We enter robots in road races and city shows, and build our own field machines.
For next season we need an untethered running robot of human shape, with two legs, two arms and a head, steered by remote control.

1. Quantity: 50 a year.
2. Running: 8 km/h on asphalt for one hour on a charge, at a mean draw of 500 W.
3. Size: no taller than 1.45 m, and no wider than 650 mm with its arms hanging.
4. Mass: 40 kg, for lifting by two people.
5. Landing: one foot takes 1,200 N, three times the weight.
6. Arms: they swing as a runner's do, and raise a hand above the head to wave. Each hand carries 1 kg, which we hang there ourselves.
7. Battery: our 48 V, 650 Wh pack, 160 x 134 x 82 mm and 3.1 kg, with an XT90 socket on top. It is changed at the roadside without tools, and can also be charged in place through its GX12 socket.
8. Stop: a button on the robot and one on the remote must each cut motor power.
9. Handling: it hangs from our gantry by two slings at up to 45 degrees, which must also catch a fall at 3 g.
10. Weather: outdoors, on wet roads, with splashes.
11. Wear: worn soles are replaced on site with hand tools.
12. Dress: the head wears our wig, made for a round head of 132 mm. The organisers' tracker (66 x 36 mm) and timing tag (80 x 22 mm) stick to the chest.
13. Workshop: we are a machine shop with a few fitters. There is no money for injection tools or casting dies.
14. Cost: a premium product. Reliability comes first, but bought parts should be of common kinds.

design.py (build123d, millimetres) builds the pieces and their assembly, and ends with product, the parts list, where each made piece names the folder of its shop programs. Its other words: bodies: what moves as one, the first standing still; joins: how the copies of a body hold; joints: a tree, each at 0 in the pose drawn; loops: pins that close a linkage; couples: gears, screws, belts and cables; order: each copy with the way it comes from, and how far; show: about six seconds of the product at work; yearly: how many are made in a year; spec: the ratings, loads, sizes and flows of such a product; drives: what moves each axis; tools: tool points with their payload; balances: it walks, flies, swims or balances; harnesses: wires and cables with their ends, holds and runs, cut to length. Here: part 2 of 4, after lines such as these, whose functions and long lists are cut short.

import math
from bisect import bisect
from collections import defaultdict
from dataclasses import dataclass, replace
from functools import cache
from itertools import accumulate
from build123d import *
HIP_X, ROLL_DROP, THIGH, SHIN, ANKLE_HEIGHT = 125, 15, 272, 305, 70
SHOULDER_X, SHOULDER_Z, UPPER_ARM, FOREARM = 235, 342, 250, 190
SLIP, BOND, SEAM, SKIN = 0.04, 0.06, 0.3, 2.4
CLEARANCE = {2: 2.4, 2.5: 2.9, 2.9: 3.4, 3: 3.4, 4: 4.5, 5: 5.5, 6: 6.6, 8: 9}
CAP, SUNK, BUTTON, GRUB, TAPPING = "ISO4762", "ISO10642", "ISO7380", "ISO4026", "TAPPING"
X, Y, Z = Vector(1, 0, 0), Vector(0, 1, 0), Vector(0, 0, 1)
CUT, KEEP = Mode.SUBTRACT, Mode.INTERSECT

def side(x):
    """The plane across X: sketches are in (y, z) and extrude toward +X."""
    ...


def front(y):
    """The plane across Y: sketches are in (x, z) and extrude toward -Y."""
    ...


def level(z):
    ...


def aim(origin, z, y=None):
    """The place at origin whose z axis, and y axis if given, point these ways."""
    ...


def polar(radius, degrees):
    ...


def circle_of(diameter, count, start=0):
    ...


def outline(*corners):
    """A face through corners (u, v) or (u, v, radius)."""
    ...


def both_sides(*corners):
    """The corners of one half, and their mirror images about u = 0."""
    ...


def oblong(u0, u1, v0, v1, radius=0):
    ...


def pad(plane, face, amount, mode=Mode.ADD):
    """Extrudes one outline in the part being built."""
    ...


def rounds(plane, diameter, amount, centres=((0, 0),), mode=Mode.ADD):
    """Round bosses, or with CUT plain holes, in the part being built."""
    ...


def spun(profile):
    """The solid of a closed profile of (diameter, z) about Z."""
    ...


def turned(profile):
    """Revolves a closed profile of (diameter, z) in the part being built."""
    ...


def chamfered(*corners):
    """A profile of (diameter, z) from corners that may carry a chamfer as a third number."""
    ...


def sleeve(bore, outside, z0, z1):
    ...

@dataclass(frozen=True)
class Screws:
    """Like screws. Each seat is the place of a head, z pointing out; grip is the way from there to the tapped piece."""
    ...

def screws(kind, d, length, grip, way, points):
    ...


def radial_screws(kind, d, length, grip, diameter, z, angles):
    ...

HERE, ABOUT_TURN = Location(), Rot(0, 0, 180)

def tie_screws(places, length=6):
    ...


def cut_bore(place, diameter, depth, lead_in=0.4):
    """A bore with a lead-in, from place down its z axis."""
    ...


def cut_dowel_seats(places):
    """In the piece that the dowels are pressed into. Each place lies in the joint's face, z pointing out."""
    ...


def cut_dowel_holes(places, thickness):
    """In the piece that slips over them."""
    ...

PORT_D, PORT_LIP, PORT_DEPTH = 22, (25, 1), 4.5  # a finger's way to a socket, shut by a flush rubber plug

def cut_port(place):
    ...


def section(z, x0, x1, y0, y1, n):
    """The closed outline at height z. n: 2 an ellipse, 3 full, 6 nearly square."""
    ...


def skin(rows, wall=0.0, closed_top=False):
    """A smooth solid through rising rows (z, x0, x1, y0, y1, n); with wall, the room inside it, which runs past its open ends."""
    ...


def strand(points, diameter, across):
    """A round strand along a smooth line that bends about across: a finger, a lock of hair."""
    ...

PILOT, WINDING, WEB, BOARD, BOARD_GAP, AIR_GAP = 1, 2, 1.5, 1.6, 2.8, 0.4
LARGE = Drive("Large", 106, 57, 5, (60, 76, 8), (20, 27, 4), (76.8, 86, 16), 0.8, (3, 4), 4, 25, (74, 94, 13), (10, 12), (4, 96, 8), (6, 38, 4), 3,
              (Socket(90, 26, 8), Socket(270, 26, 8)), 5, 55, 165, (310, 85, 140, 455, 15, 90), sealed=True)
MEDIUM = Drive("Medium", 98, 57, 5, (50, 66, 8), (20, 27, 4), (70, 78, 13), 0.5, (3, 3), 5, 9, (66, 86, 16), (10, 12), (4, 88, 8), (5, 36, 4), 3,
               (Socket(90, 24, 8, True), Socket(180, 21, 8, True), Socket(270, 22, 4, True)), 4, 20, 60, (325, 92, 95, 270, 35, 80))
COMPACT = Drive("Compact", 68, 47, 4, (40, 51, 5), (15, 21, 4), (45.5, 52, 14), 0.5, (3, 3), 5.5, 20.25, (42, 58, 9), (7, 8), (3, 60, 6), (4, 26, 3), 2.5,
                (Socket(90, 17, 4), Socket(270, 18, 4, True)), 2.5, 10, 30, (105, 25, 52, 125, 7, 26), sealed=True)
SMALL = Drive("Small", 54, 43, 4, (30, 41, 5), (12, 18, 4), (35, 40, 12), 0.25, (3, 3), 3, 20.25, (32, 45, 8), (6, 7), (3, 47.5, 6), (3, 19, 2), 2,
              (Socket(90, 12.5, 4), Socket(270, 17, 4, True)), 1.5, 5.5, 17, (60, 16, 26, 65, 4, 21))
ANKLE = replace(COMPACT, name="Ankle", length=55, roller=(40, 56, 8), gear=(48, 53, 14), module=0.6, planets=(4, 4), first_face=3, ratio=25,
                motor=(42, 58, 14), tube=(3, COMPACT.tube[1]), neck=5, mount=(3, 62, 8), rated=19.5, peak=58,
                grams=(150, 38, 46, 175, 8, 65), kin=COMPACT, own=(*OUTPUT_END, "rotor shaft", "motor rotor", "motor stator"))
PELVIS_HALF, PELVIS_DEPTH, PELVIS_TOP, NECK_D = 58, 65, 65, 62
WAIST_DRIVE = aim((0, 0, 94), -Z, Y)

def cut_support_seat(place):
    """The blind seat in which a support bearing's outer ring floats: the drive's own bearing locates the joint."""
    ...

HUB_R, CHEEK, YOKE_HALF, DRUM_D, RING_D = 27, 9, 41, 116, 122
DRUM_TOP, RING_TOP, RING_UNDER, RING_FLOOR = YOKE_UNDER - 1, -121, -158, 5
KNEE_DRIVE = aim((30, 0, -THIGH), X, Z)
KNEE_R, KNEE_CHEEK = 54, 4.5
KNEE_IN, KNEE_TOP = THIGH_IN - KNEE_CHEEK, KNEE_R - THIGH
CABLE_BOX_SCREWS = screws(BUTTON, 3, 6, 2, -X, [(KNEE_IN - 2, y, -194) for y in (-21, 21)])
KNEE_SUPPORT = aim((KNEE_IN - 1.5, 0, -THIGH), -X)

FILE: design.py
def make_cable_box():
    with BuildPart() as box:
        pad(side(KNEE_IN), oblong(-28, 28, -202, RING_UNDER - 1, 6), -21)
        fillet(box.faces().sort_by(Axis.X)[0].edges(), 5)
        pad(side(KNEE_IN), oblong(-25, 25, -188, RING_UNDER - 4, 4), -18.5, CUT)
        pad(side(KNEE_IN), oblong(-14, 14, -199, -180), -18.5, CUT)
        pad(side(KNEE_IN), oblong(-6, 6, -203, -180), -18.5, CUT)
        CABLE_BOX_SCREWS.clear(well=20)
    return box.part


# ---------------------------------------------------------------- shin; origin on the knee axis
SHIN_HALF, SHIN_DEPTH, FORK_IN, FORK_OUT, FORK_R, FORK_STEP = 28, 38.5, 12, 24.5, 15, -226
CRANK, HEEL_LEVER, LINK_X, LINK_THICK, RACE_WIDTH = 40, 42, 43, 6.6, 5
UPPER_DRIVE = aim((SHIN_HALF - ANKLE.plate, 0, -104), X, -Z)
LOWER_DRIVE = aim((ANKLE.plate - SHIN_HALF, 0, -186), -X, Z)
LONG_LINK, SHORT_LINK = SHIN + UPPER_DRIVE.position.Z, SHIN + LOWER_DRIVE.position.Z
KNEE_OUTPUT = Pos(0, 0, THIGH) * KNEE_DRIVE
KNEE_FACE = KNEE_DRIVE.position.X + LARGE.face
KNEE_SCREWS = LARGE.link_screws(BUTTON, 20, 7).at(KNEE_OUTPUT)
SHIN_ARM_IN, SHIN_ARM_OUT = KNEE_IN - 1, KNEE_IN - 11
SHIN_ARM_SCREWS = screws(CAP, 5, 20, 10, -X, [(-SHIN_HALF - 10, y, -63) for y in (-11, 11)])
SHIN_DOWELS = [aim((-SHIN_HALF, y, -64), -X) for y in (-21, 21)]
SHIN_ARM_STEP = (4.5, 1.5)  # width and depth of the sunk border round its hub
SHIN_TIE = aim((SHIN_ARM_OUT, 0, -61), -X, Z)
PEG_D, PEG_LENGTH, PEGS = 8, 9, ((-18, -130), (18, -130))  # on the back of the shin cover, cross-pinned by set screws
SHIN_COVER_SCREWS = Screws(GRUB, 3, 12, 0, tuple(aim((math.copysign(SHIN_HALF, x), PEG_LENGTH / 2 - SHIN_DEPTH, z), X * x) for x, z in PEGS))
NEEDLE, CUP_SINK = (10, 14, 12), 0.5  # sealed drawn-cup needle bearing HK1012-2RS, pressed in below the thrust face
NEEDLE_CIRCLE, JOURNAL_D = NEEDLE[0] + 0.025, NEEDLE[0] - 0.005  # inside the needles of the seated cup, F8; its shaft, h6
BALL_JOINT = (6, 13, 9, 16)  # spherical plain bearing GEG6: bore, ball, width, outside
NEEDLE_SEAT, BALL_JOINT_SEAT = NEEDLE[1] - 0.03, BALL_JOINT[3] - 0.03  # press seats in light alloy
CRANK_THICK, CRANK_BOSS = 6, LINK_X - BALL_JOINT[2] / 2 - SHIN_HALF - 1
CRANK_BOSS_D, CRANK_BOSS_ROOT = 13, 3
CRANK_SCREWS = ANKLE.link_screws(SUNK, 16, CRANK_THICK)
CRANK_PIN = screws(CAP, 6, 18, BALL_JOINT[2], Z, [(0, CRANK, ANKLE.face + CRANK_BOSS + BALL_JOINT[2])])
SHIN_OUTLINE = ((-26, -46), (-SHIN_DEPTH, -74, 30), (-SHIN_DEPTH, -200, 60), (-FORK_R, 18 - SHIN, 40), (-FORK_R, -SHIN - FORK_R, FORK_R), (FORK_R, -SHIN - FORK_R, FORK_R),
                (FORK_R, 24 - SHIN, 40), (SHIN_DEPTH, -204, 50), (SHIN_DEPTH, -90, 40), (22, -46))


def make_left_shin_frame():
    between = (UPPER_DRIVE.position.Z + LOWER_DRIVE.position.Z) / 2
    arm = outline((-HUB_R, HUB_R, HUB_R), (-HUB_R, -74, 3), (-8, -66, 30), (5, -67, 3), (17, -52), (HUB_R, -14, 40), (HUB_R, HUB_R, HUB_R))
    with BuildPart() as frame:
        pad(side(-SHIN_HALF), outline(*SHIN_OUTLINE), 2 * SHIN_HALF)
        pad(side(SHIN_HALF), arm, KNEE_FACE + CHEEK - SHIN_HALF)
        rounds(side(-SHIN_HALF), 2 * KNEE_R + 4, KNEE_FACE + SHIN_HALF, mode=CUT)
        with BuildSketch(front(50)):  # the fork for the ankle cross
            add(outline(*both_sides((FORK_IN + 3, -SHIN - FORK_R - 6), (FORK_IN, 3 - SHIN - FORK_R), (FORK_IN, 31 - SHIN, 6.5))))
            add([oblong(way * FORK_OUT, way * 40, -SHIN - 30, FORK_STEP) for way in (-1, 1)])
        extrude(amount=100, mode=CUT)
        for place, reach in ((UPPER_DRIVE, (between - 8, between + 20)), (LOWER_DRIVE, (between - 20, between + 8))):
            add(spun(sleeve(0, ANKLE.d + 0.6, -60, 0)).moved(place), mode=CUT)
            pad(side(place.position.X), oblong(-12, 12, *reach, 10.5), math.copysign(60, -place.position.X), CUT)  # way for the lead between the drives
            ANKLE.cut_seat(place)
        with BuildSketch(side(-SHIN_HALF)):  # slanted lightening slots
            for y, z, length in ((-10, -233, 30), (0, -242, 48), (1, -256, 36)):
                with Locations((y, z)):
                    SlotOverall(length, 8.6, rotation=32)
        extrude(amount=2 * SHIN_HALF, mode=CUT)
        rounds(side(-SHIN_HALF), 16, 2 * SHIN_HALF, [(-25, between), (25, between)], CUT)
        for way in (-1, 1):
            cut_bore(aim((way * FORK_OUT, 0, -SHIN), X * way), NEEDLE_SEAT, FORK_OUT)
        LARGE.cut_hub(KNEE_OUTPUT, CHEEK)
        KNEE_SCREWS.clear(well=3)
        SHIN_ARM_SCREWS.tap()
        cut_dowel_seats(SHIN_DOWELS)
        rounds(front(-SHIN_DEPTH), PEG_D, -PEG_LENGTH - 0.5, PEGS, CUT)
        SHIN_COVER_SCREWS.tap(8)
    return frame.part


def make_shin_arm():
    crown = HUB_R - SHIN_ARM_STEP[0]
    with BuildPart() as arm:
        pad(side(SHIN_ARM_OUT), outline(*both_sides((HUB_R, HUB_R, HUB_R), (HUB_R, -71, 7))), -SHIN_ARM_OUT - SHIN_HALF)
        with BuildSketch(side(SHIN_ARM_IN)):  # all but the foot that stands on the shin frame
            Rectangle(80, 160)
            add(outline(*both_sides((18, -50), (30, -62), (30, -80))), mode=CUT)
            Circle(KNEE_R + 2)
            with Locations((0, UPPER_DRIVE.position.Z)):
                Circle(ANKLE.d / 2 + 0.5)
        extrude(amount=10, mode=CUT)
        cut_support_seat(Pos(0, 0, THIGH) * KNEE_SUPPORT)
        with BuildSketch(side(SHIN_ARM_OUT)):
            add(oblong(-40, 40, -52, 40))
            add(outline(*both_sides((crown, crown, crown), (crown, -44, 8), (crown + 10, -54))), mode=CUT)
        extrude(amount=SHIN_ARM_STEP[1], mode=CUT)
        SHIN_ARM_SCREWS.clear(well=6)
        cut_dowel_holes(SHIN_DOWELS, -SHIN_ARM_OUT - SHIN_HALF)
        tie_screws([SHIN_TIE]).tap()
    return arm.part


def make_shin_cover():
    with BuildPart() as cover:
        pad(side(-SHIN_HALF - 1), outline((-27, -52), (-31, -52), (-46, -76, 30), (-44, -196, 120), (-25, -267), (-15, -267)), 2 * SHIN_HALF + 2)
        pad(front(0), outline(*both_sides((SHIN_HALF + 1, -40), (SHIN_HALF + 1, -190, 200), (FORK_OUT - 2, -275))), 60, KEEP)
        pad(side(-40), outline(*SHIN_OUTLINE), 80, CUT)
        rounds(front(-SHIN_DEPTH), PEG_D - 0.4, -PEG_LENGTH, PEGS)
        SHIN_COVER_SCREWS.cut(sleeve(0, 3.2, -SHIN_HALF, 0))
    return cover.part


def make_ankle_crank():
    """Drawn in its drive's frame."""
    with BuildPart() as crank:
        with BuildSketch(level(ANKLE.face)) as sketch:
            Circle(19)
            add(outline(*both_sides((13, 0), (9.5, CRANK + 10, 9.5))))
            fillet([v for v in sketch.vertices() if 10 < v.Y < 19], 8)
        extrude(amount=CRANK_THICK)
        rounds(level(ANKLE.face), CRANK_BOSS_D, CRANK_BOSS, [(0, CRANK)])
        fillet(crank.edges().sort_by_distance((0, CRANK, ANKLE.face + CRANK_THICK))[0], CRANK_BOSS_ROOT)
        ANKLE.cut_hub(HERE, CRANK_THICK)
        CRANK_SCREWS.clear()
        CRANK_PIN.tap(CRANK_BOSS)
    return crank.part


def make_push_rod(length):
    """A flat link from the crank's ball at the origin down to the heel's."""
    with BuildPart() as rod:
        with BuildSketch(side(-LINK_THICK / 2)) as sketch:
            add(outline(*both_sides((10, 0), (6, -length))))
            with Locations((0, 0), (0, -length)):
                Circle(11.5)
            fillet([v for v in sketch.vertices() if 2 - length < v.Y < -2], 8)
            with Locations((0, 0), (0, -length)):
                Circle(BALL_JOINT[3] / 2 - 0.75, mode=CUT)
        extrude(amount=LINK_THICK)
        for z in (0, -length):  # each race stops on a lip
            cut_bore(aim((LINK_THICK / 2, 0, z), X), BALL_JOINT_SEAT, (LINK_THICK + RACE_WIDTH) / 2)
    return rod.part


def make_joint_ball():
    bore, ball, width, _ = BALL_JOINT
    with BuildPart() as part:
        Sphere(ball / 2)
        Box(ball, ball, width, mode=KEEP)
        Hole(bore / 2)
    return part.part


def make_joint_race():
    with BuildPart() as race:
        Cylinder(BALL_JOINT[3] / 2, RACE_WIDTH)
        Sphere(BALL_JOINT[1] / 2 + 0.03, mode=CUT)
    return race.part


def make_needle_bearing():
    _, outside, width = NEEDLE
    with BuildPart() as bearing:
        turned(chamfered((NEEDLE_CIRCLE, 0, 0.7), (outside, 0, 0.4), (outside, width, 0.4), (NEEDLE_CIRCLE, width, 0.7)))
    return bearing.part


# ---------------------------------------------------------------- ankle and foot; origin at the middle of the cross
TOE_BLOCK_Y, HEEL_BLOCK_Y, HEEL_BLOCK_END, BLOCK_R = -34, 22.5, 52, 10.5
FOOT_TOP, FOOT_UNDER, PLATFORM, TOE_BLOCK, HEEL_SHAFT_D, HEEL_COLLAR_D, FLAT, FLAT_HALF = -38, -45, -14, 14, 12, 14, 0.4, 3
THRUST, THRUST_RECESS = (11, 20, 1.5), 0.5  # thrust washers on the four faces of the cross; those at its sides are pressed into recesses
CROSS_SIDE, CROSS_FRONT, CROSS_BACK = (face - math.copysign(THRUST[2] + play, face) for face, play in ((FORK_IN, 0.2), (TOE_BLOCK_Y, 0.1), (HEEL_BLOCK_Y, 0.1)))
CROSS_HALF, CROSS_PLACE, JOURNAL = CROSS_SIDE + THRUST_RECESS, aim((0, 0, 0), Y, -Z), CUP_SINK + NEEDLE[2] - 0.4
CROSS_ARM_D, CROSS_HUB_D, THRUST_SEAT, CROSS_BORE = THRUST[1], 31, round(THRUST[1] - 0.05, 2), JOURNAL_D - 0.02  # the pin is pressed in
CROSS_PROFILE = chamfered((0, HEEL_BLOCK_Y + JOURNAL), (JOURNAL_D, HEEL_BLOCK_Y + JOURNAL, 0.5), (JOURNAL_D, CROSS_BACK, 0.4), (CROSS_ARM_D, CROSS_BACK), (CROSS_ARM_D, 16.5),
                          (CROSS_HUB_D, 11), (CROSS_HUB_D, -11), (CROSS_ARM_D, -16.5), (CROSS_ARM_D, CROSS_FRONT), (JOURNAL_D, CROSS_FRONT, 0.4),
                          (JOURNAL_D, TOE_BLOCK_Y - JOURNAL, 0.5), (0, TOE_BLOCK_Y - JOURNAL))
PIN_HEAD_D, PIN_HEAD = 13, (FORK_OUT + 0.2, FORK_OUT + 2)
ANKLE_PIN_PROFILE = chamfered((0, PIN_HEAD[1]), (PIN_HEAD_D, PIN_HEAD[1], 0.5), (PIN_HEAD_D, PIN_HEAD[0]), (JOURNAL_D, PIN_HEAD[0]), (JOURNAL_D, -FORK_OUT - 0.5, 0.5), (0, -FORK_OUT - 0.5))
ANKLE_GRUB = screws(GRUB, 5, 10, -1, Y, [(0, JOURNAL_D / 2 - FLAT + 10, 0)])
HEEL_HALF, HEEL_COLLAR = LINK_X - BALL_JOINT[2] / 2, (BLOCK_R, BLOCK_R + 3)
HEEL_PLACE, HEEL_FIT, HEEL_SHANK = aim((0, HEEL_LEVER, 0), X, Z), HEEL_SHAFT_D + 0.035, HEEL_SHAFT_D - 0.03  # its seat is pressed in, H7/s6; the shank ahead of it slips through
HEEL_PROFILE = [(0, HEEL_HALF), (9, HEEL_HALF), (9, HEEL_HALF - 3), (HEEL_SHANK, HEEL_HALF - 6), (HEEL_SHANK, HEEL_COLLAR[1]), (HEEL_COLLAR_D, HEEL_COLLAR[1]),
                (HEEL_COLLAR_D, HEEL_COLLAR[0]), (HEEL_FIT, HEEL_COLLAR[0]), (HEEL_FIT, -BLOCK_R), (HEEL_SHANK, -BLOCK_R - 1), (HEEL_SHANK, 6 - HEEL_HALF),
                (9, 3 - HEEL_HALF), (9, -HEEL_HALF), (0, -HEEL_HALF)]
HEEL_PINS = screws(CAP, 6, 18, BALL_JOINT[2], Z, [(0, 0, HEEL_HALF + BALL_JOINT[2])]).at(HERE, Rot(0, 180, 0))
HEEL_GRUB = screws(GRUB, 5, 5, 0, Z, [(0, HEEL_LEVER, HEEL_FIT / 2 - FLAT + 5)])
TOE_BLOCK_SCREWS = screws(CAP, 5, 14, 5, Z, [(x, TOE_BLOCK_Y - TOE_BLOCK / 2, PLATFORM + 5) for x in (-18, 18)])
HEEL_BLOCK_SCREWS = screws(SUNK, 5, 16, FOOT_TOP - FOOT_UNDER, -Z, [(0, y, FOOT_UNDER) for y in (HEEL_BLOCK_Y + 6, HEEL_BLOCK_END - 6)])
SOLE_EDGE = ((0, 90), (24, 82), (34, 56), (33, 13), (38, -32), (44, -72), (36, -112), (16, -135), (-6, -140), (-28, -128), (-42, -92), (-42, -60), (-33, -17), (-32, 18),
             (-34, 56), (-24, 82))
SOLE_TREAD = ((-152, -56), (-97, -ANKLE_HEIGHT, 150), (-20, -ANKLE_HEIGHT, 20), (6, -62, 25), (32, -ANKLE_HEIGHT, 20), (76, -ANKLE_HEIGHT, 30), (103, -62))
SOLE_RIM = ((103, -27), (53, -30, 80), (-12, -39, 80), (-152, -41))
SOLE_PODS = ((-160, -75), (-160, -58), (-70, -57, 60), (-36, -53, 20), (-4, -66), (-16, -50, 3), (24, -38, 40), (60, -46, 40), (110, -42), (110, -75))


def sole_outline(z, inset):
    """The shoe's outline at a height, drawn in from its widest."""
    middle, half_length, half_width = -25, 115, 43
    points = [(x * (1 - inset / half_width), middle + (y - middle) * (1 - inset / half_length), z) for x, y in SOLE_EDGE]
    return Face(Wire([Edge.make_spline([Vector(p) for p in points], periodic=True, parameters=list(accumulate(
        [0, *(math.dist(a, b) for a, b in zip(SOLE_EDGE, SOLE_EDGE[1:] + SOLE_EDGE[:1]))])))]))


def cut_flats(diameter, collar):
    """The seat of a set screw, in the middle of a shaft along Z, and a flat on its collar by which it is clocked."""
    pad(side(-diameter), oblong(diameter / 2 - FLAT, diameter, -FLAT_HALF, FLAT_HALF), 2 * diameter, CUT)
    pad(side(-diameter), oblong(diameter / 2 + FLAT, diameter, *collar), 2 * diameter, CUT)


def make_thrust_washer():
    with BuildPart() as washer:
        turned(sleeve(*THRUST[:2], 0, THRUST[2]))
    return washer.part


def make_ankle_cross(bore=CROSS_BORE):
    """Its roll journals lie along Z, the pitch pin along X."""
    with BuildPart() as cross:
        turned(CROSS_PROFILE)
        Box(2 * CROSS_HALF, 40, 100, mode=KEEP)
        rounds(side(-FORK_IN), bore, 2 * FORK_IN, mode=CUT)
        for way in (-1, 1):
            rounds(side(way * CROSS_SIDE), THRUST_SEAT, way * THRUST_RECESS, mode=CUT)
        ANKLE_GRUB.tap(12.5)
    return cross.part


def make_ankle_pin():
    with BuildPart() as pin:
        turned(ANKLE_PIN_PROFILE)
        cut_flats(JOURNAL_D, PIN_HEAD)
    return pin.part


def make_heel_shaft():
    with BuildPart() as shaft:
        turned(HEEL_PROFILE)
        cut_flats(HEEL_FIT, HEEL_COLLAR)
        HEEL_PINS.tap()
    return shaft.part


def make_toe_block():
    with BuildPart() as block:
        pad(front(TOE_BLOCK_Y), outline(*both_sides((BLOCK_R, BLOCK_R, BLOCK_R), (BLOCK_R, PLATFORM + 5, 2.6), (24, PLATFORM + 5, 1), (24, PLATFORM))), TOE_BLOCK)
        cut_bore(aim((0, TOE_BLOCK_Y, 0), Y), NEEDLE_SEAT, CUP_SINK + NEEDLE[2])
        TOE_BLOCK_SCREWS.clear()
    return block.part


def make_heel_block():
    with BuildPart() as block:
        pad(front(HEEL_BLOCK_END), outline(*both_sides((BLOCK_R, BLOCK_R, 7), (BLOCK_R, FOOT_TOP + 12, 8), (18, FOOT_TOP + 3), (18, FOOT_TOP))), HEEL_BLOCK_END - HEEL_BLOCK_Y)
        cut_bore(aim((0, HEEL_BLOCK_Y, 0), -Y), NEEDLE_SEAT, CUP_SINK + NEEDLE[2])
        for way in (-1, 1):
            cut_bore(aim((way * BLOCK_R, HEEL_LEVER, 0), X * way, Z), HEEL_SHAFT_D, 2 * BLOCK_R)
        HEEL_GRUB.tap(7)
        HEEL_BLOCK_SCREWS.tap()
    return block.part


FOOT_OUTLINE = both_sides((24, 76, 20), (24, -20, 60), (32, -76, 40), (22, -122, 20))
FOOT_HOLES = [(x, y) for x in (-10.5, 10.5) for y in (-102, 66)]


def make_foot_plate():
    """Its toe carries the push-off as a cantilever; its thickness lies sunk in the sole"""
    with BuildPart() as plate:
        pad(level(FOOT_UNDER), outline(*FOOT_OUTLINE), FOOT_TOP - FOOT_UNDER)
        pad(side(-24), outline((-56, FOOT_TOP), (-56, PLATFORM), (-30, PLATFORM), (48, FOOT_TOP + 3), (48, FOOT_TOP)), 48)  # platform and side ribs
        pad(level(FOOT_TOP), oblong(-20.5, 20.5, -32, 70, 5.5), PLATFORM - FOOT_TOP, CUT)
        pad(level(FOOT_TOP), oblong(-18, -3, -110, -64, 5.5), -2, CUT)
        pad(level(FOOT_TOP), oblong(3, 18, -110, -64, 5.5), -2, CUT)
        rounds(level(FOOT_UNDER), 4, FOOT_TOP - FOOT_UNDER, FOOT_HOLES, CUT)
        TOE_BLOCK_SCREWS.tap()
        HEEL_BLOCK_SCREWS.clear()
    return plate.part


@cache
def make_left_sole():
    with BuildPart() as sole:
        loft([sole_outline(-ANKLE_HEIGHT - 1, 0), sole_outline(-52, 1), sole_outline(-48, 3), sole_outline(-22, 7)], ruled=True)
        flare = Solid.make_loft([sole_outline(z, inset).outer_wire() for z, inset in ((-ANKLE_HEIGHT - 2, -1.5), (-36, 0.5))], ruled=True)
        add(flare & Solid.extrude(side(-60) * outline(*SOLE_PODS), X * 120))  # forefoot and heel stand out from the side wall
        pad(side(-60), outline(*SOLE_TREAD, *SOLE_RIM), 120, KEEP)
        with BuildSketch(level(FOOT_UNDER)):
            add(outline(*FOOT_OUTLINE))
            offset(amount=SEAM)
        extrude(amount=20, taper=-2, mode=CUT)
        HEEL_BLOCK_SCREWS.cut([(0, 0), (13, 0), (11.5, 30), (0, 30)])  # a worn sole is unscrewed with its plate
    return sole.part


# ---------------------------------------------------------------- torso frame; origin on the waist axis at hip height
FRAME_IN, FRAME_SHEET, FRAME_TOP, BASE_HALF = 52, 3, 412, 58
FRAME_OUT, TAPPING_HOLE = FRAME_IN + FRAME_SHEET, 3.8
BASE_UNDER = WAIST_DRIVE.position.Z - MEDIUM.plate
SHOULDER_DRIVE = aim((144, 0, SHOULDER_Z), X, -Z)
FRAME_HALF = SHOULDER_DRIVE.position.X + COMPACT.plate
BATTERY = (160, 134, 82)
BAY_WALL, BAY_UNDER, BAY_FRONT = 2.5, 184, -69
BAY_HALF, BAY_TOP, BAY_BACK = BATTERY[0] / 2 + 0.5 + BAY_WALL, BAY_UNDER + BATTERY[2] + 0.5 + 2 * BAY_WALL, BAY_FRONT + BAY_WALL + BATTERY[1]
BAY_TIES, BAY_TIE_Z = (-32, 20), (250, 198)
POWER_BOARD, POWER_BOARD_Z = (130, 84), BAY_TOP + 8
MAIN_FUSE, CONTACTOR_POLES, POLE_HOLE = (-21, 21), [(x, y) for y in (15, -3) for x in (-10, -2)], 3
FAN, FAN_CENTRES = 40, ((-24, 372), (24, 372))


def frame_screws(points):
    return screws(BUTTON, 4, 10, FRAME_SHEET, -Y, [(x, -FRAME_OUT, z) for x, z in points]).at(HERE, ABOUT_TURN)


def plate_screws(way, length, grip, points):
    """M3 screws into the front plate (way -1) or the rear plate (way 1), in pairs about the middle."""
    return screws(BUTTON, 3, length, grip, Y * way, [(hand * x, way * (FRAME_OUT + grip), z) for x, z in points for hand in (-1, 1)])


BASE_SCREWS = frame_screws([(x, BASE_UNDER + 7) for x in (-51, -41, 41, 51)])
SHOULDER_PLATE_SCREWS = frame_screws([(hand * (FRAME_HALF - 5), SHOULDER_Z + z) for hand in (-1, 1) for z in (-24, 24)])
TOP_SCREWS = frame_screws([(x, FRAME_TOP - 4.5) for x in (-102, -70, 70, 102)])  # in pairs, against the tilt from slings that lead outward
CHEST_SCREWS = screws(TAPPING, 2.9, 13, FRAME_SHEET, Y, [(hand * x, -FRAME_IN, z) for x, z in ((104, 390), (108, 264)) for hand in (-1, 1)])
BACK_SCREWS = plate_screws(1, 6, 2.5, [(120, 388), (56, 130)])
BAY_SCREWS = plate_screws(1, 6, 3, [(90, 214), (90, 246)])

LATCH_X, LATCH_Z, LATCH_GRIP, LATCH_D, LATCH_SEAT, LATCH_CAM = 93, 230, 24, 6, 12, 2.5  # two quarter-turn latches hold the battery's door
LATCHES = [aim((x, FRAME_OUT, LATCH_Z), Y, Z) for x in (-LATCH_X, LATCH_X)]
CHARGE_PORT = aim((0, 86, 204), Y)
COMPUTER_SCREWS = plate_screws(-1, 6, 2, [(56, 305), (56, 365)])
IMU_SCREWS = plate_screws(-1, 6, 2, [(22, 125)])
RADIO_SCREWS = screws(BUTTON, 3, 6, 2, Y, [(x, FRAME_OUT + 2, 345) for x in (58, 106)])
PANEL_SCREWS = plate_screws(1, 6, 3, [(47, 321)])
FAN_SCREWS = screws(BUTTON, 3, 14, 10, Y, [(x + k * 16, FRAME_OUT + 10, z + k * 16) for x, z in FAN_CENTRES for k in (-1, 1)])
POWER_BOARD_SCREWS = screws(TAPPING, 2.9, 9.5, BOARD, Z, [(x, y, POWER_BOARD_Z + BOARD) for x in (-60, 0, 60) for y in (-37, 37)])
RIM_SCREWS = screws(SUNK, 3, 8, 3, -Z, [(x, y, BASE_UNDER - 3) for x in (-53, 53) for y in (-18, 18)])
COLLAR_SCREWS = screws(BUTTON, 3, 6, 2.5, X, [(FRAME_HALF + 2.5, y, SHOULDER_Z) for y in (-38, 38)])
NECK_SCREWS = screws(CAP, 4, 12, 4, Z, [(*p, FRAME_TOP + 4) for p in circle_of(44, 4, 45)])
EYE_X, EYE_SEAT, EYE_POST_D, EYE_POST_FOOT = 96, 439, 22, FRAME_TOP - 2
EYE = (8, 13, 19, 18, 34)  # swivelling lifting point M8: thread, its length, hexagon, ring inside and outside
EYE_POST_PROFILE = chamfered((0, EYE_SEAT), (EYE_POST_D, EYE_SEAT, 0.5), (EYE_POST_D, EYE_POST_FOOT, 0.3), (0, EYE_POST_FOOT))
EYE_POST_SCREWS = screws(CAP, 8, 20, 7, -Z, [(x, 0, EYE_POST_FOOT - 7) for x in (-EYE_X, EYE_X)])
SIDE_WEB, WEB_THICK, WEB_CHORD, WEB_NODES = Pos(66, 0, 118) * Rot(0, 21, 0), 8, 11, (8, 112, 180)  # a truss up each flank closes the frame to a box
WEB_SCREWS = frame_screws([(0, z) for z in (*WEB_NODES, 60)])
EAR, EAR_HEIGHTS = 3, (34, 136)  # the side panel's ears straddle the frame, at these heights along the web
SIDE_PANEL_SCREWS = screws(BUTTON, 4, 12, EAR + FRAME_SHEET, -Y, [(0, -FRAME_OUT - EAR, z) for z in EAR_HEIGHTS]).at(HERE, ABOUT_TURN)
BRIDGE_X, BRIDGE_TIE_X, BRIDGE_Z = 45, 26, SHOULDER_Z - 6.5
BRIDGE_SCREWS = screws(TAPPING, 2.9, 13, FRAME_SHEET, Y, [(x, FRAME_OUT, BRIDGE_Z) for x in (-BRIDGE_X, BRIDGE_X)])
BRAKE_TOP, BRAKE = FRAME_TOP - 9, (64, 27, 22)
BRAKE_SCREWS = screws(BUTTON, 4, 10, 3, -Z, [(way * 26, way * 19, BRAKE_TOP - 3) for way in (-1, 1)])


def make_torso_base():
    with BuildPart() as base:
        pad(level(BASE_UNDER), oblong(-BASE_HALF, BASE_HALF, -FRAME_IN, FRAME_IN), 13)
        rounds(level(WAIST_DRIVE.position.Z), MEDIUM.d + 1, 10, mode=CUT)
        MEDIUM.cut_seat(WAIST_DRIVE)
        BASE_SCREWS.tap()
        RIM_SCREWS.tap()
    return base.part


def frame_plate_sketch(rear):
    """Outline and windows of the laser-cut plates, in (x, z)."""
    through = (BASE_SCREWS, SHOULDER_PLATE_SCREWS, TOP_SCREWS, *[group.at(SIDE_WEB, ABOUT_TURN * SIDE_WEB) for group in (WEB_SCREWS, SIDE_PANEL_SCREWS)])
    with BuildSketch() as sketch:
        add(outline(*both_sides((BASE_HALF, BASE_UNDER, 2), (76, 120, 20), (100, 180, 20), (FRAME_HALF, SHOULDER_Z - 32, 5), (FRAME_HALF, SHOULDER_Z + 32, 5), (112, FRAME_TOP, 8))))
        add(oblong(-BAY_HALF - SEAM, BAY_HALF + SEAM, BAY_UNDER, POWER_BOARD_Z + 1, 1), mode=CUT)
        add(outline(*both_sides((46, 146, 5), (62, 174, 5))), mode=CUT)
        if rear:
            with Locations(*FAN_CENTRES):
                Circle(FAN / 2 - 1.5, mode=CUT)
            add(oblong(-38, 38, 290, 348, 5), mode=CUT)
            add(oblong(-128, -62, 312, 376, 8), mode=CUT)
            with Locations((-BRIDGE_X, BRIDGE_Z), (BRIDGE_X, BRIDGE_Z)):
                Circle(TAPPING_HOLE / 2, mode=CUT)
        else:
            add([oblong(-46, 46, 296, 396, 8), oblong(-128, -68, 306, 376, 8), oblong(68, 128, 306, 376, 8)], mode=CUT)
        with Locations(*{(round(seat.position.X, 3), round(seat.position.Z, 3)) for group in through for seat in group.seats}):
            Circle(CLEARANCE[4] / 2, mode=CUT)
        with Locations(*[(seat.position.X, seat.position.Z) for seat in CHEST_SCREWS.seats]):
            Circle(4.5 if rear else TAPPING_HOLE / 2, mode=CUT)  # the chest is screwed on from behind, through the rear plate
    return sketch.sketch


FRONT_PLATE_THREADS = (COMPUTER_SCREWS, IMU_SCREWS)
REAR_PLATE_THREADS = (BACK_SCREWS, BAY_SCREWS, RADIO_SCREWS, PANEL_SCREWS, FAN_SCREWS)


def make_torso_front_plate():
    with BuildPart() as plate:
        pad(front(-FRAME_IN), frame_plate_sketch(rear=False), FRAME_SHEET)
        for group in FRONT_PLATE_THREADS:
            group.tap(FRAME_SHEET)
    return plate.part


def make_torso_rear_plate():
    with BuildPart() as plate:
        pad(front(FRAME_OUT), frame_plate_sketch(rear=True), FRAME_SHEET)
        for group in REAR_PLATE_THREADS:
            group.tap(FRAME_SHEET)
        for place in LATCHES:
            rounds(Plane(place), LATCH_SEAT, -FRAME_SHEET, mode=CUT)
    return plate.part


def make_torso_side_web():
    low, high, half = WEB_NODES[0], WEB_NODES[-1], FRAME_IN - WEB_CHORD
    with BuildSketch() as windows:
        for z0, z1 in zip(WEB_NODES, WEB_NODES[1:]):
            add(oblong(-half, half, z0 + 2, z1 - 2))
            for way in (-1, 1):
                add(outline((-way * half, z0 - 3), (way * half, z1 - 3), (way * half, z1 + 3), (-way * half, z0 + 3)), mode=CUT)
        fillet(windows.vertices(), 4.2)
    with BuildPart() as web:
        pad(side(-WEB_THICK / 2), oblong(-FRAME_IN, FRAME_IN, low - 5, high + 5, 1), WEB_THICK)
        pad(side(-WEB_THICK / 2), windows.sketch, WEB_THICK, CUT)
        WEB_SCREWS.tap()
        SIDE_PANEL_SCREWS.tap()
    return web.part


def make_lead_bridge():
    """Holds the arms' leads on the shoulder axis, far enough in for them to twist."""
    with BuildPart() as bridge:
        with BuildSketch(level(BRIDGE_Z - 4)):
            add(oblong(-BRIDGE_X - 4, BRIDGE_X + 4, -3, FRAME_IN, 1))
            add(oblong(4 - BRIDGE_X, BRIDGE_X - 4, 3, FRAME_OUT + 4, 3), mode=CUT)
            with GridLocations(2 * BRIDGE_TIE_X, 6, 2, 2):  # notches for the ties
                Rectangle(4, 2, mode=CUT)
        extrude(amount=8)
        BRIDGE_SCREWS.tap()
    return bridge.part


def make_brake_resistor():
    length, width, height = BRAKE
    with BuildPart() as resistor:
        pad(level(BRAKE_TOP), oblong(-length / 2, length / 2, -24, 24, 2), -BRAKE_SCREWS.grip)
        pad(side(-length / 2), oblong(-width / 2, width / 2, BRAKE_TOP - height, BRAKE_TOP, 3), length)
        BRAKE_SCREWS.clear()
    return resistor.part


def make_shoulder_plate():
    with BuildPart() as plate:
        pad(side(FRAME_HALF), oblong(-FRAME_IN, FRAME_IN, SHOULDER_Z - 36, SHOULDER_Z + 36, 4), -10)
        pad(side(SHOULDER_DRIVE.position.X), oblong(-41, 41, SHOULDER_Z - 40, SHOULDER_Z + 40), -10, CUT)
        COMPACT.cut_seat(SHOULDER_DRIVE)
        SHOULDER_PLATE_SCREWS.tap()
        COLLAR_SCREWS.tap(COMPACT.plate)
    return plate.part


def make_torso_top():
    with BuildPart() as top:
        with BuildSketch(level(FRAME_TOP)):
            add(oblong(-110, 110, -FRAME_IN, FRAME_IN, 4))
            add([oblong(way * 34, way * 82, -40, 40, 8) for way in (-1, 1)], mode=CUT)
            add([oblong(-26, 26, way * 32, way * 70, 8) for way in (-1, 1)], mode=CUT)
        extrude(amount=-9)
        rounds(level(FRAME_TOP), EYE_POST_D + 0.2, EYE_POST_FOOT - FRAME_TOP, [(-EYE_X, 0), (EYE_X, 0)], CUT)
        EYE_POST_SCREWS.clear()
        TOP_SCREWS.tap()
        NECK_SCREWS.tap(9)
        BRAKE_SCREWS.tap(9)
    return top.part


def make_eye_post():
    """Brings a seat for the lifting point up through the shell."""
    with BuildPart() as post:
        turned(EYE_POST_PROFILE)
        rounds(level(EYE_SEAT), EYE[0], EYE_POST_FOOT - EYE_SEAT, mode=CUT)
    return post.part


def make_lifting_eye():
    """Drawn as one piece: its ring turns on the hexagon by which it is tightened."""
    thread, length, hexagon, inside, outside = EYE
    with BuildPart() as eye:
        turned([(0, -length), (thread, -length), (thread, 0), (16, 0), (16, 9), (0, 9)])
        with BuildSketch():
            RegularPolygon(hexagon / 2, 6, major_radius=False)
        extrude(amount=5)
        with Locations((0, 0, outside / 2 + 2.2)):
            Torus((outside + inside) / 4, (outside - inside) / 4, rotation=(0, -90, 0))
    return eye.part


def make_latch_stud():
    """Wing head, shank and cross pin, drawn locked."""
    pin = -FRAME_SHEET - LATCH_CAM - 1
    with BuildPart() as stud:
        turned(chamfered((0, pin - 3), (LATCH_D, pin - 3, 1), (LATCH_D, LATCH_GRIP), (15, LATCH_GRIP), (15, LATCH_GRIP + 3, 1), (0, LATCH_GRIP + 3)))
        pad(side(-1), outline(*both_sides((5, LATCH_GRIP + 3), (10, LATCH_GRIP + 9, 2), (10, LATCH_GRIP + 15, 3))), 2)
        rounds(front(5), 2, 10, [(0, pin)])
    return stud.part


def make_latch_receptacle():
    """Pressed into the plate from inside, so that the stud pulls it against its flange."""
    back = -FRAME_SHEET - LATCH_CAM
    with BuildPart() as receptacle:
        turned(chamfered((LATCH_D + SEAM, 0, 0.8), (LATCH_SEAT + SLIP, 0, 0.3), (LATCH_SEAT + SLIP, -FRAME_SHEET), (16, -FRAME_SHEET), (16, back), (LATCH_D + SEAM, back)))
        pad(level(0), oblong(-5.2, 5.2, -1.2, 1.2), back, CUT)
    return receptacle.part


def make_battery_bay():
    with BuildPart() as bay:
        pad(front(BAY_BACK), oblong(-BAY_HALF, BAY_HALF, BAY_UNDER, BAY_TOP, 3), BAY_BACK - BAY_FRONT)
        pad(front(FRAME_OUT + BAY_SCREWS.grip), oblong(-96, 96, 208, 252, 4), BAY_SCREWS.grip)
        rounds(level(BAY_TOP), 7, POWER_BOARD_Z - BAY_TOP, [(seat.position.X, seat.position.Y) for seat in POWER_BOARD_SCREWS.seats])
        pad(front(BAY_BACK), oblong(BAY_WALL - BAY_HALF, BAY_HALF - BAY_WALL, BAY_UNDER + BAY_WALL, BAY_TOP - BAY_WALL, 1), BATTERY[1], CUT)
        pad(level(BAY_TOP), oblong(-12, 12, 50, 80, 3), -BAY_WALL, CUT)  # way for the battery's plug
        for y in BAY_TIES:  # slots round a bar, for cable ties
            for z in BAY_TIE_Z:
                pad(side(1.3 - BAY_HALF), oblong(y - 5, y + 5, z - 2, z + 2), 2 * BAY_HALF - 2.6, CUT)
                pad(side(-BAY_HALF), [oblong(y + way * 3, y + way * 5, z - 2, z + 2) for way in (-1, 1)], 2 * BAY_HALF, CUT)
        pad(front(FRAME_OUT), [oblong(hand * BAY_HALF, hand * 100, LATCH_Z - 9, LATCH_Z + 9) for hand in (-1, 1)], -BAY_SCREWS.grip, CUT)  # way for the door's latches
        BAY_SCREWS.clear()
        POWER_BOARD_SCREWS.tap()
    return bay.part


BATTERY_SOCKET = (0, 61.5, BAY_UNDER + BAY_WALL + BATTERY[2])


def make_battery():
    width, depth, height = BATTERY
    x, y, z = BATTERY_SOCKET
    with BuildPart() as battery:
        pad(front(BAY_BACK), oblong(-width / 2, width / 2, z - height, z, 4), depth)
        pad(front(BAY_BACK), oblong(-40, 40, z - 50, z - 30, 6), 14, CUT)  # finger grip
        pad(front(BAY_BACK - 3), oblong(-34, 34, z - 40, z - 22), 11, CUT)
        pad(level(z), oblong(x - 10.7, x + 10.7, y - 5.2, y + 5.2), -1.5, CUT)  # mouth of the XT90 socket
        rounds(front(BAY_BACK), 12, -8, [(0, CHARGE_PORT.position.Z)])  # charging socket, GX12
        rounds(front(BAY_BACK + 1), 9.5, -7, [(0, CHARGE_PORT.position.Z)], CUT)
    return battery.part


def make_power_board():
    with BuildPart() as board:
        with BuildSketch():
            Rectangle(*POWER_BOARD)
            with Locations(*[(seat.position.X, seat.position.Y) for seat in POWER_BOARD_SCREWS.seats]):
                Circle(1.6, mode=CUT)
            with Locations(POWER_SOCKETS["battery"]), GridLocations(14, 0, 2, 1):
                Circle(2.2, mode=CUT)
            with Locations(*CONTACTOR_POLES):
                Circle(POLE_HOLE / 2, mode=CUT)
            with Locations(MAIN_FUSE):  # its holder's peg
                Circle(1.2, mode=CUT)
        extrude(amount=BOARD)
    return board.part


def make_computer():
    with BuildPart() as computer:
        pad(front(-FRAME_OUT), oblong(-61, 61, 298, 372, 3), COMPUTER_SCREWS.grip)
        pad(front(-FRAME_OUT), oblong(-50, 50, 298, 372, 3), 26)
        for x in range(-40, 41, 8):  # cooling fins, in the fans' draught
            pad(front(-FRAME_OUT), oblong(x - 1, x + 1, 325, 370), -12)
        COMPUTER_SCREWS.clear()
    return computer.part


def make_inertial_unit():
    with BuildPart() as unit:
        pad(front(-FRAME_OUT), oblong(-27, 27, 110, 140, 3), IMU_SCREWS.grip)
        pad(front(-FRAME_OUT), oblong(-17, 17, 110, 140, 3), 16)
        IMU_SCREWS.clear()
    return unit.part


def make_radio_receiver():
    with BuildPart() as radio:
        pad(front(FRAME_OUT), oblong(53, 111, 330, 360, 3), -RADIO_SCREWS.grip)
        pad(front(FRAME_OUT), oblong(63, 101, 330, 360, 3), -16)
        RADIO_SCREWS.clear()
    return radio.part


def make_fan():
    with BuildPart() as fan:
        with BuildSketch():
            RectangleRounded(FAN, FAN, 3)
            Circle(FAN / 2 - 1.5, mode=CUT)
            Circle(10)
            with PolarLocations(14, 7):
                Rectangle(11, 4, rotation=20)
            with GridLocations(32, 32, 2, 2):
                Circle(1.7, mode=CUT)
        extrude(amount=10)
    return fan.part


PANEL_Y, PANEL_Z, BUTTON_D, BUTTON_X = 92, 321, 16, 19


def make_switch_panel():
    with BuildPart() as panel:
        pad(front(PANEL_Y), oblong(-41, 41, PANEL_Z - 17, PANEL_Z + 17, 5), PANEL_Y - FRAME_OUT)
        pad(front(FRAME_OUT), oblong(-52, 52, PANEL_Z - 8, PANEL_Z + 8, 4), -PANEL_SCREWS.grip)
        pad(front(PANEL_Y - 3), oblong(-38.5, 38.5, PANEL_Z - 30, PANEL_Z + 14.5, 3), 40, CUT)
        rounds(front(PANEL_Y), BUTTON_D + 0.2, 3, [(-BUTTON_X, PANEL_Z), (BUTTON_X, PANEL_Z)], CUT)  # 16 mm panel switches
        PANEL_SCREWS.clear()
    return panel.part


def make_stop_button():
    with BuildPart() as button:
        turned([(0, -24), (14, -24), (14, -10), (BUTTON_D, -10), (BUTTON_D, 0), (19, 0), (19, 3), (12, 3), (12, 7), (24, 7), (24, 11), (16, 14), (0, 15)])
    return button.part


def make_power_switch():
    with BuildPart() as switch:
        turned([(0, -24), (14, -24), (14, -10), (BUTTON_D, -10), (BUTTON_D, 0), (19, 0), (18, 2), (13, 2), (13, 3), (0, 3)])
    return switch.part


def make_switch_nut():
    with BuildPart() as nut:
        with BuildSketch(level(-3)):
            RegularPolygon(9.5, 6, major_radius=False)
            Circle(BUTTON_D / 2, mode=CUT)
        extrude(amount=-3)
    return nut.part


# ---------------------------------------------------------------- torso shells
TORSO_ROWS = ((BASE_UNDER + SEAM, -90, 90, -76, 70, 4), (112, -107, 107, -85, 77, 4), (170, -120, 120, -91, 82, 4), (235, -138, 138, -94, 87, 4),
              (290, -158, 158, -95, 92, 4), (350, -167, 167, -93, 94, 4), (395, -162, 162, -82, 87, 4), (420, -144, 144, -65, 73, 3.6),
              (436, -100, 100, -50, 59, 3), (449, -62, 62, -44, 50, 2.4))
BREASTPLATE = both_sides((128, 280, 18), (140, 380, 60), (128, 424, 10))
RIB_PLATE = both_sides((70, 284), (128, 232, 10), (175, 234), (175, 300))
SIDE_PANEL = ((-58, 80), (-58, 108, 6), (-50, 122, 10), (-56, 232, 14), (-2, 232, 4), (-2, 258, 3), (46, 258, 4), (46, 136, 2), (62, 136, 3), (62, 114, 3),
              (46, 114, 2), (46, 80))
FLANK_WALL, FLANK_GAP, FLANK_PAD_X = 5.2, 1, 138
FLANK_LAP = (-62, 60, 104, 263, 4)  # the side panel laps behind both shells: y from, to, z from, to, corners
FLANK_SCREWS = screws(TAPPING, 2.9, 9.5, 3, X, [(FLANK_PAD_X + 3, y, z) for y, z in ((-38, 252), (-20, 252), (-30, 260))])
CHEST_HOLES, SHOULDER_SEAM = [(x, 388) for x in (-120, 120)], (134, 135.2, 402)
COLLAR_R, COLLAR_OUT = 44, 182
DOOR, DOOR_RESTS = (105, 182, 296), [(x, z) for x in (-91, 91) for z in (200, 280)]
LEG_LEAD_EXIT = (74, 42)
ARMPIT = both_sides((38, SHOULDER_Z), (30, 264, 16))


def raised(rise, fade):
    """The torso's rows with the chest brought forward; above fade the relief sinks back into the skin."""
    return tuple((z, x0 + 6, x1 - 6, y0 - (rise if z < fade else -3), y1 - 6, n) for z, x0, x1, y0, y1, n in TORSO_ROWS[2:-1])


def grown(corners, by):
    with BuildSketch() as sketch:
        add(outline(*corners))
        offset(amount=by, kind=Kind.INTERSECTION)
    return sketch.sketch


@cache
def torso_wall():
    return skin(TORSO_ROWS) - skin(TORSO_ROWS, SKIN)


def add_posts(group, rows, diameter=10, rise=60):
    """Screw bosses that end inside the wall of a skin."""
    for post in group.posts(diameter, rise):
        add(post & skin(rows, SKIN / 2))


def cut_torso_openings():
    inner, outer, low = SHOULDER_SEAM
    for hand in (-1, 1):
        pad(side(hand * 60), outline(*SIDE_PANEL), hand * 120, CUT)
        pad(side(hand * 110), outline(*ARMPIT), hand * 80, CUT)
        rounds(side(hand * 110), 2 * (COLLAR_R + SEAM), hand * 80, [(0, SHOULDER_Z)], CUT)
        add(Solid.extrude(front(100) * oblong(hand * inner, hand * outer, low, 460), -Y * 200) - skin(TORSO_ROWS, 0.7), mode=CUT)
    rounds(level(FRAME_TOP), EYE_POST_D + 2, 60, [(-EYE_X, 0), (EYE_X, 0)], CUT)
    z, x0, x1, y0, y1, n = TORSO_ROWS[-1]
    extrude(Face(section(z + 1, x0 + 3, x1 - 3, y0 + 1.5, y1 - 1.5, n)), 6, dir=-Z, mode=CUT)


TRACKER_PLACE = aim((98, -101, 348), -Y, Z)
TAG_PLACE = aim((-88, -101.5, 352), -Y, Z) * Rot(0, 0, 10)


def make_chest_shell():
    with BuildPart() as chest:
        add(skin(TORSO_ROWS))
        add(skin(raised(9, 400)) & Solid.extrude(front(-30) * outline(*BREASTPLATE), -Y * 90))
        add(skin(raised(4, 400)) & Solid.extrude(front(-30) * outline(*RIB_PLATE), -Y * 90))
        for place in (TRACKER_PLACE, TAG_PLACE):  # flat lands for the trackers' tape
            pad(Plane(place), oblong(-28, 28, -9, 9, 3), -12)
            pad(Plane(place), oblong(-42, 42, -20, 20, 3), 8, CUT)
        add(skin(TORSO_ROWS, SKIN), mode=CUT)
        split(bisect_by=front(-SEAM / 2))
        cut_torso_openings()
        rounds(front(-FRAME_OUT), 4, 60, CHEST_HOLES, CUT)
        for group in (FLANK_SCREWS, FLANK_SCREWS.opposite()):
            add_posts(group, TORSO_ROWS, rise=20)
            group.clear(well=20)
        add_posts(CHEST_SCREWS, TORSO_ROWS, rise=-60)
        CHEST_SCREWS.tap()
    return chest.part


def make_back_shell():
    half, low, high = DOOR
    with BuildPart() as back:
        add(torso_wall())
        split(bisect_by=front(SEAM / 2), keep=Keep.BOTTOM)
        cut_torso_openings()
        with BuildSketch(front(120)):  # door, switch panel and vents
            add(oblong(-half, half, low, high, 8))
            add(oblong(-41.5, 41.5, PANEL_Z - 17.5, PANEL_Z + 17.5, 5))
            with Locations((0, 372), (0, 152)):
                with GridLocations(48, 8, 2, 4):
                    SlotOverall(40, 3.5)
        extrude(amount=70, mode=CUT)
        add_posts(BACK_SCREWS, TORSO_ROWS)
        BACK_SCREWS.clear(well=60, wider=0.6)
    return back.part


def make_battery_door():
    half, low, high = DOOR
    with BuildPart() as door:
        add(torso_wall())
        pad(front(120), oblong(SEAM - half, half - SEAM, low + SEAM, high - SEAM, 8), 70, KEEP)
        with BuildSketch(front(FRAME_OUT)) as posts:
            with Locations(*DOOR_RESTS):
                Circle(4)
            with Locations((-LATCH_X, LATCH_Z), (LATCH_X, LATCH_Z)):
                Circle(8)
        with BuildSketch(front(BAY_BACK + SEAM)) as ribs:  # keep the battery home, and lead its push into the latches
            for hand in (-1, 1):
                add([oblong(hand * 72.5, hand * 75.5, 196, 260), oblong(hand * 74, hand * LATCH_X, LATCH_Z - 2, LATCH_Z + 2)])
                with Locations((hand * LATCH_X, LATCH_Z)):
                    Circle(10.5)
        for sketch, within in ((posts, SKIN / 2), (ribs, 0.7)):
            for face in sketch.sketch.faces():
                add(Solid.extrude(face, Y * 60) & skin(TORSO_ROWS, within))
        for plane in map(Plane, LATCHES):
            rounds(plane.offset(LATCH_GRIP), 16, 20, mode=CUT)
            rounds(plane, LATCH_D + 0.8, LATCH_GRIP, mode=CUT)
            pad(plane, oblong(-5.4, 5.4, -1.4, 1.4), LATCH_GRIP, CUT)
        rounds(Plane(CHARGE_PORT), 31, -PORT_DEPTH)
        rounds(Plane(CHARGE_PORT), PORT_D, -10, mode=CUT)
        cut_port(CHARGE_PORT)
    return door.part


def make_waist_rim():
    """The black floor under the shells."""
    z, x0, x1, y0, y1, n = TORSO_ROWS[0]
    x, y = LEG_LEAD_EXIT
    with BuildPart() as rim:
        extrude(Face(section(BASE_UNDER, x0 - 1, x1 + 1, y0 - 1, y1 + 1, n)), RIM_SCREWS.grip, dir=-Z)
        rounds(level(BASE_UNDER), NECK_D + 6, -RIM_SCREWS.grip, mode=CUT)
        for hand in (-1, 1):
            pad(level(BASE_UNDER), oblong(hand * (x - 13), hand * 100, y - 10, y + 10, 6), -RIM_SCREWS.grip, CUT)
            rounds(level(BASE_UNDER), 6, 14, [(hand * x, y - 13.5)])  # post for a cable tie
            rounds(level(BASE_UNDER + 14), 8, 2, [(hand * x, y - 14.4)])
        RIM_SCREWS.clear()
    return rim.part


@cache
def make_left_side_panel():
    """The black flank. Two ribs cross it, and each ends in a pair of ears that are screwed to the frame"""
    lap, lining, reach = skin(TORSO_ROWS, SKIN + FLANK_GAP), skin(TORSO_ROWS, FLANK_WALL - 0.8), FRAME_OUT + EAR
    with BuildPart() as panel:
        add(skin(TORSO_ROWS))
        pad(side(60 + SEAM), grown(SIDE_PANEL, -SEAM), 120, KEEP)
        add(lap & Solid.extrude(side(62) * oblong(*FLANK_LAP), X * 120))
        add(skin(TORSO_ROWS, FLANK_WALL), mode=CUT)
        for z in EAR_HEIGHTS:
            with BuildPart(mode=Mode.PRIVATE) as rib:
                pad(level(z - EAR / 2), oblong(13, 60, -reach, reach), EAR)
                for y in (reach, -FRAME_OUT):
                    pad(front(y), oblong(-7, 60, z - 8, z + 8, 5), EAR)
            add(rib.part.moved(SIDE_WEB) & lining)
        add(lining & Solid.extrude(side(FLANK_PAD_X - 9) * oblong(-46, -8, 225, 266, 2), X * 30))  # takes the chest's three screws
        pad(side(FLANK_PAD_X), oblong(-70, -13, 245, 270), 20, CUT)
        pad(side(FLANK_PAD_X - 12), oblong(-70, -45, 251, 270), 30, CUT)
        FLANK_SCREWS.tap()
        SIDE_PANEL_SCREWS.at(SIDE_WEB).clear(wider=0.4)
    return panel.part


def make_shoulder_collar():
    centre = [(0, SHOULDER_Z)]
    with BuildPart() as collar:
        rounds(side(FRAME_HALF), 2 * COLLAR_R, COLLAR_OUT - FRAME_HALF, centre)
        fillet(collar.edges().sort_by(Axis.X)[-1], 4)
        with BuildPart() as armpit:
            pad(side(FRAME_HALF), grown(ARMPIT, -SEAM), 40)
            pad(front(50), outline((FRAME_HALF, 260), (158, 260), (178, 305, 40), (178, SHOULDER_Z), (FRAME_HALF, SHOULDER_Z)), 100, KEEP)
        rounds(side(FRAME_HALF), 2 * COLLAR_R - 22, COLLAR_OUT - FRAME_HALF - 3, centre, CUT)
        rounds(side(FRAME_HALF), 46, COLLAR_OUT, centre, CUT)
        COLLAR_SCREWS.clear(well=40)
    return collar.part


def make_race_tracker():
    with BuildPart() as tracker:
        pad(level(0), oblong(-33, 33, -18, 18, 7), 20)
        fillet(tracker.faces().sort_by(Axis.Z)[-1].edges(), 4)
    return tracker.part


def make_timing_tag():
    with BuildPart() as tag:
        pad(level(0), oblong(-40, 40, -11, 11, 4), 9)
        fillet(tag.faces().sort_by(Axis.Z)[-1].edges(), 2)
    return tag.part


# ---------------------------------------------------------------- head
HEAD_R, HEAD_Y, HEAD_Z, CHIN_Z, POST_D, POST_TOP = 66, -21, 562, 475, 30, 511
NECK_PROFILE = chamfered((22, POST_TOP), (POST_D, POST_TOP, 1), (POST_D, FRAME_TOP + 4), (56, FRAME_TOP + 4, 0.5), (56, FRAME_TOP, 0.5), (22, FRAME_TOP))
HEAD_SCREW = screws(BUTTON, 4, 8, 4, Y, [(0, POST_D / 2 + 4, POST_TOP - 15)])
NECK_COLLAR_SCREW = screws(BUTTON, 4, 8, 4, Y, [(0, POST_D / 2 + 4, CHIN_Z - 10)])
WIG_R, LOCK_D, WIND = 74, 12, Vector(0.75, 0.65, 0)


def make_neck_post():
    with BuildPart() as post:
        turned(NECK_PROFILE)
        NECK_SCREWS.clear()
        HEAD_SCREW.tap(4)
        NECK_COLLAR_SCREW.tap(4)
    return post.part


def make_neck_collar():
    z, x0, x1, y0, y1, n = TORSO_ROWS[-1]
    with BuildPart() as collar:
        turned([(POST_D + SEAM, CHIN_Z - SEAM), (76, CHIN_Z - SEAM), (78, 443), (73, 443), (72, CHIN_Z - 18), (POST_D + SEAM, CHIN_Z - 18)])
        extrude(Face(section(z + SEAM, x0 - 2, x1 + 2, y0 - 2, y1 + 2, n)) - level(z + SEAM) * Face(Wire.make_circle(37.5)), SKIN, dir=Z)  # roofs the shells' opening
        NECK_COLLAR_SCREW.clear(well=30)
    return collar.part


def make_head_form():
    with BuildPart() as head:
        with BuildSketch(front(HEAD_Y)):
            add(outline((0, HEAD_Z + HEAD_R), (HEAD_R, HEAD_Z + HEAD_R, HEAD_R - 0.5), (HEAD_R, CHIN_Z + 32, 45), (44, CHIN_Z), (0, CHIN_Z), (0, CHIN_Z + 3), (43, CHIN_Z + 3),
                        (HEAD_R - SKIN, CHIN_Z + 33, 43), (HEAD_R - SKIN, HEAD_Z + HEAD_R - SKIN, HEAD_R - SKIN - 0.5), (0, HEAD_Z + HEAD_R - SKIN)))
        revolve(axis=Axis((0, HEAD_Y, 0), Z))
        rounds(level(CHIN_Z), POST_D + 14, POST_TOP + 3 - CHIN_Z)
        rounds(level(CHIN_Z), POST_D + SEAM, POST_TOP - CHIN_Z, mode=CUT)
        rounds(level(POST_TOP), 20, 3, mode=CUT)  # lets the powder out
        HEAD_SCREW.clear(well=60)
    return head.part


def lock(bearing, root, radius, tip_z, blown):
    """A lock leaves the cap at root degrees from the crown, lies round the head at radius and hangs to tip_z, blown aside by the run."""
    out = Vector(*polar(1, bearing))
    on_head = lambda degrees, r: out * (r * math.sin(math.radians(degrees))) + Z * (HEAD_Z + r * math.cos(math.radians(degrees)))
    lee = max(out.dot(WIND), 0)
    drift = (WIND - out * min(out.dot(WIND), 0)) * blown
    hang = lambda share: out * (radius + (12 + 18 * lee) * share) + drift * share ** 2 + Z * (HEAD_Z + (tip_z - HEAD_Z) * share)
    line = [on_head(root, WIG_R - 0.5), on_head(root + (90 - root) / 3, (radius + WIG_R) / 2 + 1), on_head(root + (90 - root) / 1.5, radius - 1), on_head(90, radius), hang(0.5), hang(1)]
    return strand(line, LOCK_D, out.cross(Z))


def make_wig():
    crown = HEAD_Z + HEAD_R
    with BuildPart() as wig:
        with BuildSketch(Plane.XZ):
            add(outline((0, crown), (HEAD_R, crown, HEAD_R - 0.5), (HEAD_R, HEAD_Z - 38), (WIG_R - 4, HEAD_Z - 38), (WIG_R + 2, HEAD_Z), (WIG_R + 2, crown + 16, WIG_R), (0, crown + 16)))
        revolve(axis=Axis.Z)
        for k in range(30):  # the under layer hangs to the shoulders, and lower before the chest and behind
            bearing = 12 * k + 5
            add(lock(bearing, 58, WIG_R + 5, 466 - 50 * abs(polar(1, bearing)[1]) ** 2 + 9 * (k * 2 % 3), 8))
        for k in range(18):
            add(lock(20 * k + 11, 24, WIG_R + 18, 478 - 40 * polar(1, 20 * k + 11)[1] ** 2 + 14 * (k * 3 % 4), 16 + 10 * (k % 3)))
    return wig.part


# ---------------------------------------------------------------- shoulder and upper arm; origin where pitch and roll axes cross
CUP_R, STEM_D, STEM_BORE, STEM_TIE_X, TIE_HOLE = 40, 42, 35, -54, 3.2
SHOULDER_OUTPUT = Pos(-SHOULDER_X, 0, -SHOULDER_Z) * SHOULDER_DRIVE
STEM_FACE = SHOULDER_OUTPUT.position.X + COMPACT.face
STEM_SCREWS = COMPACT.link_screws(CAP, 16, 6).at(SHOULDER_OUTPUT)
ABDUCT_DRIVE = aim((0, -23, 0), -Y, -X)
CUP_FRONT, CUP_BACK = ABDUCT_DRIVE.position.Y - COMPACT.plate, 24
ARM_CHEEK_IN, ARM_CHEEK = CUP_FRONT - 1, 6
ABDUCT_OUTPUT = aim(ABDUCT_DRIVE.position, -Y, Z)
ABDUCT_SCREWS = COMPACT.link_screws(SUNK, 16, ARM_CHEEK).at(ABDUCT_OUTPUT)
ARM_RING_Z, SLEEVE_TOP, SLEEVE_D, SLEEVE_BORE = -48, -58, 60, 55
TWIST_DRIVE = aim((0, 0, -134), -Z, (*polar(1, 60), 0))
SLEEVE_END = TWIST_DRIVE.position.Z - SMALL.plate
SLEEVE_PROFILE = chamfered((SLEEVE_BORE, SLEEVE_TOP, 0.4), (SLEEVE_D, SLEEVE_TOP, 0.3), (SLEEVE_D, SLEEVE_END, 0.5), (SMALL.race + 2, SLEEVE_END),
                           (SMALL.race + 2, SLEEVE_END + SMALL.plate - PILOT), (SMALL.roller[1] + SLIP, SLEEVE_END + SMALL.plate - PILOT),
                           (SMALL.roller[1] + SLIP, SLEEVE_END + SMALL.plate, 0.3), (SLEEVE_BORE, SLEEVE_END + SMALL.plate))
SLEEVE_SCREWS = radial_screws(BUTTON, 3, 8, 2.5, SLEEVE_D, SLEEVE_TOP - 5, range(0, 360, 90))
SLEEVE_WINDOW = (20, -92, (60, 120))  # diameter, height and bearings of the ways to the yaw drive's plug
SLEEVE_TIE_D, SLEEVE_TIE_Z, SLEEVE_TIE_HOLES = 4, -71, [bearing + k for bearing in SLEEVE_WINDOW[2] for k in (-8, 8)]
ARM_SHELL_SCREWS = screws(CAP, 2.5, 5, 2.5, -Y, [(0, -SLEEVE_D / 2 - 2.5, z) for z in (-75, -118)])
SHOULDER_CAP_SCREW = screws(BUTTON, 3, 8, 3, X, [(SLEEVE_D / 2 + 3, 0, (ARM_RING_Z + SLEEVE_TOP) / 2)])
UPPER_ARM_ROWS = ((-142, -36, 36, -36, 36, 2.1), (-100, -40, 40, -42, 42, 2.3), (-48, -45, 45, -47, 48, 2.8), (0, -47, 47, -49, 52, 3), (18, -44, 44, -46, 49, 3),
                  (33, -35, 35, -40, 41, 3), (43, -21, 21, -30, 30, 3), (47, -10, 10, -20, 20, 3))
CAP_HALF, CAP_UNDER, CAP_SEAM_Z, ARM_SEAM_X = 28, -45, 24, -12


def make_left_shoulder_bracket():
    with BuildPart() as bracket:
        with BuildSketch(front(CUP_BACK)) as sketch:
            Circle(CUP_R)
            add(oblong(-CUP_R - 2, 0, -STEM_D / 2, STEM_D / 2))
            fillet([v for v in sketch.vertices() if -CUP_R < v.X < -20], 6.5)
        extrude(amount=CUP_BACK - CUP_FRONT)
        rounds(side(STEM_FACE), STEM_D - 1, -STEM_FACE - CUP_R - 2)
        rounds(front(CUP_BACK), COMPACT.d + 3, CUP_BACK - ABDUCT_DRIVE.position.Y, mode=CUT)
        rounds(side(STEM_FACE + STEM_SCREWS.grip), STEM_BORE, 140, mode=CUT)  # way for the screws and the lead
        pad(front(CUP_BACK), oblong(-CUP_R - 10, -20, -9, 9, 6.5), 12, CUT)
        rounds(front(CUP_BACK), TIE_HOLE, 10, [(STEM_TIE_X, z) for z in (-3.5, 3.5)], CUT)
        COMPACT.cut_seat(ABDUCT_DRIVE)
        COMPACT.cut_hub(SHOULDER_OUTPUT, STEM_SCREWS.grip)
        STEM_SCREWS.clear()
    return bracket.part
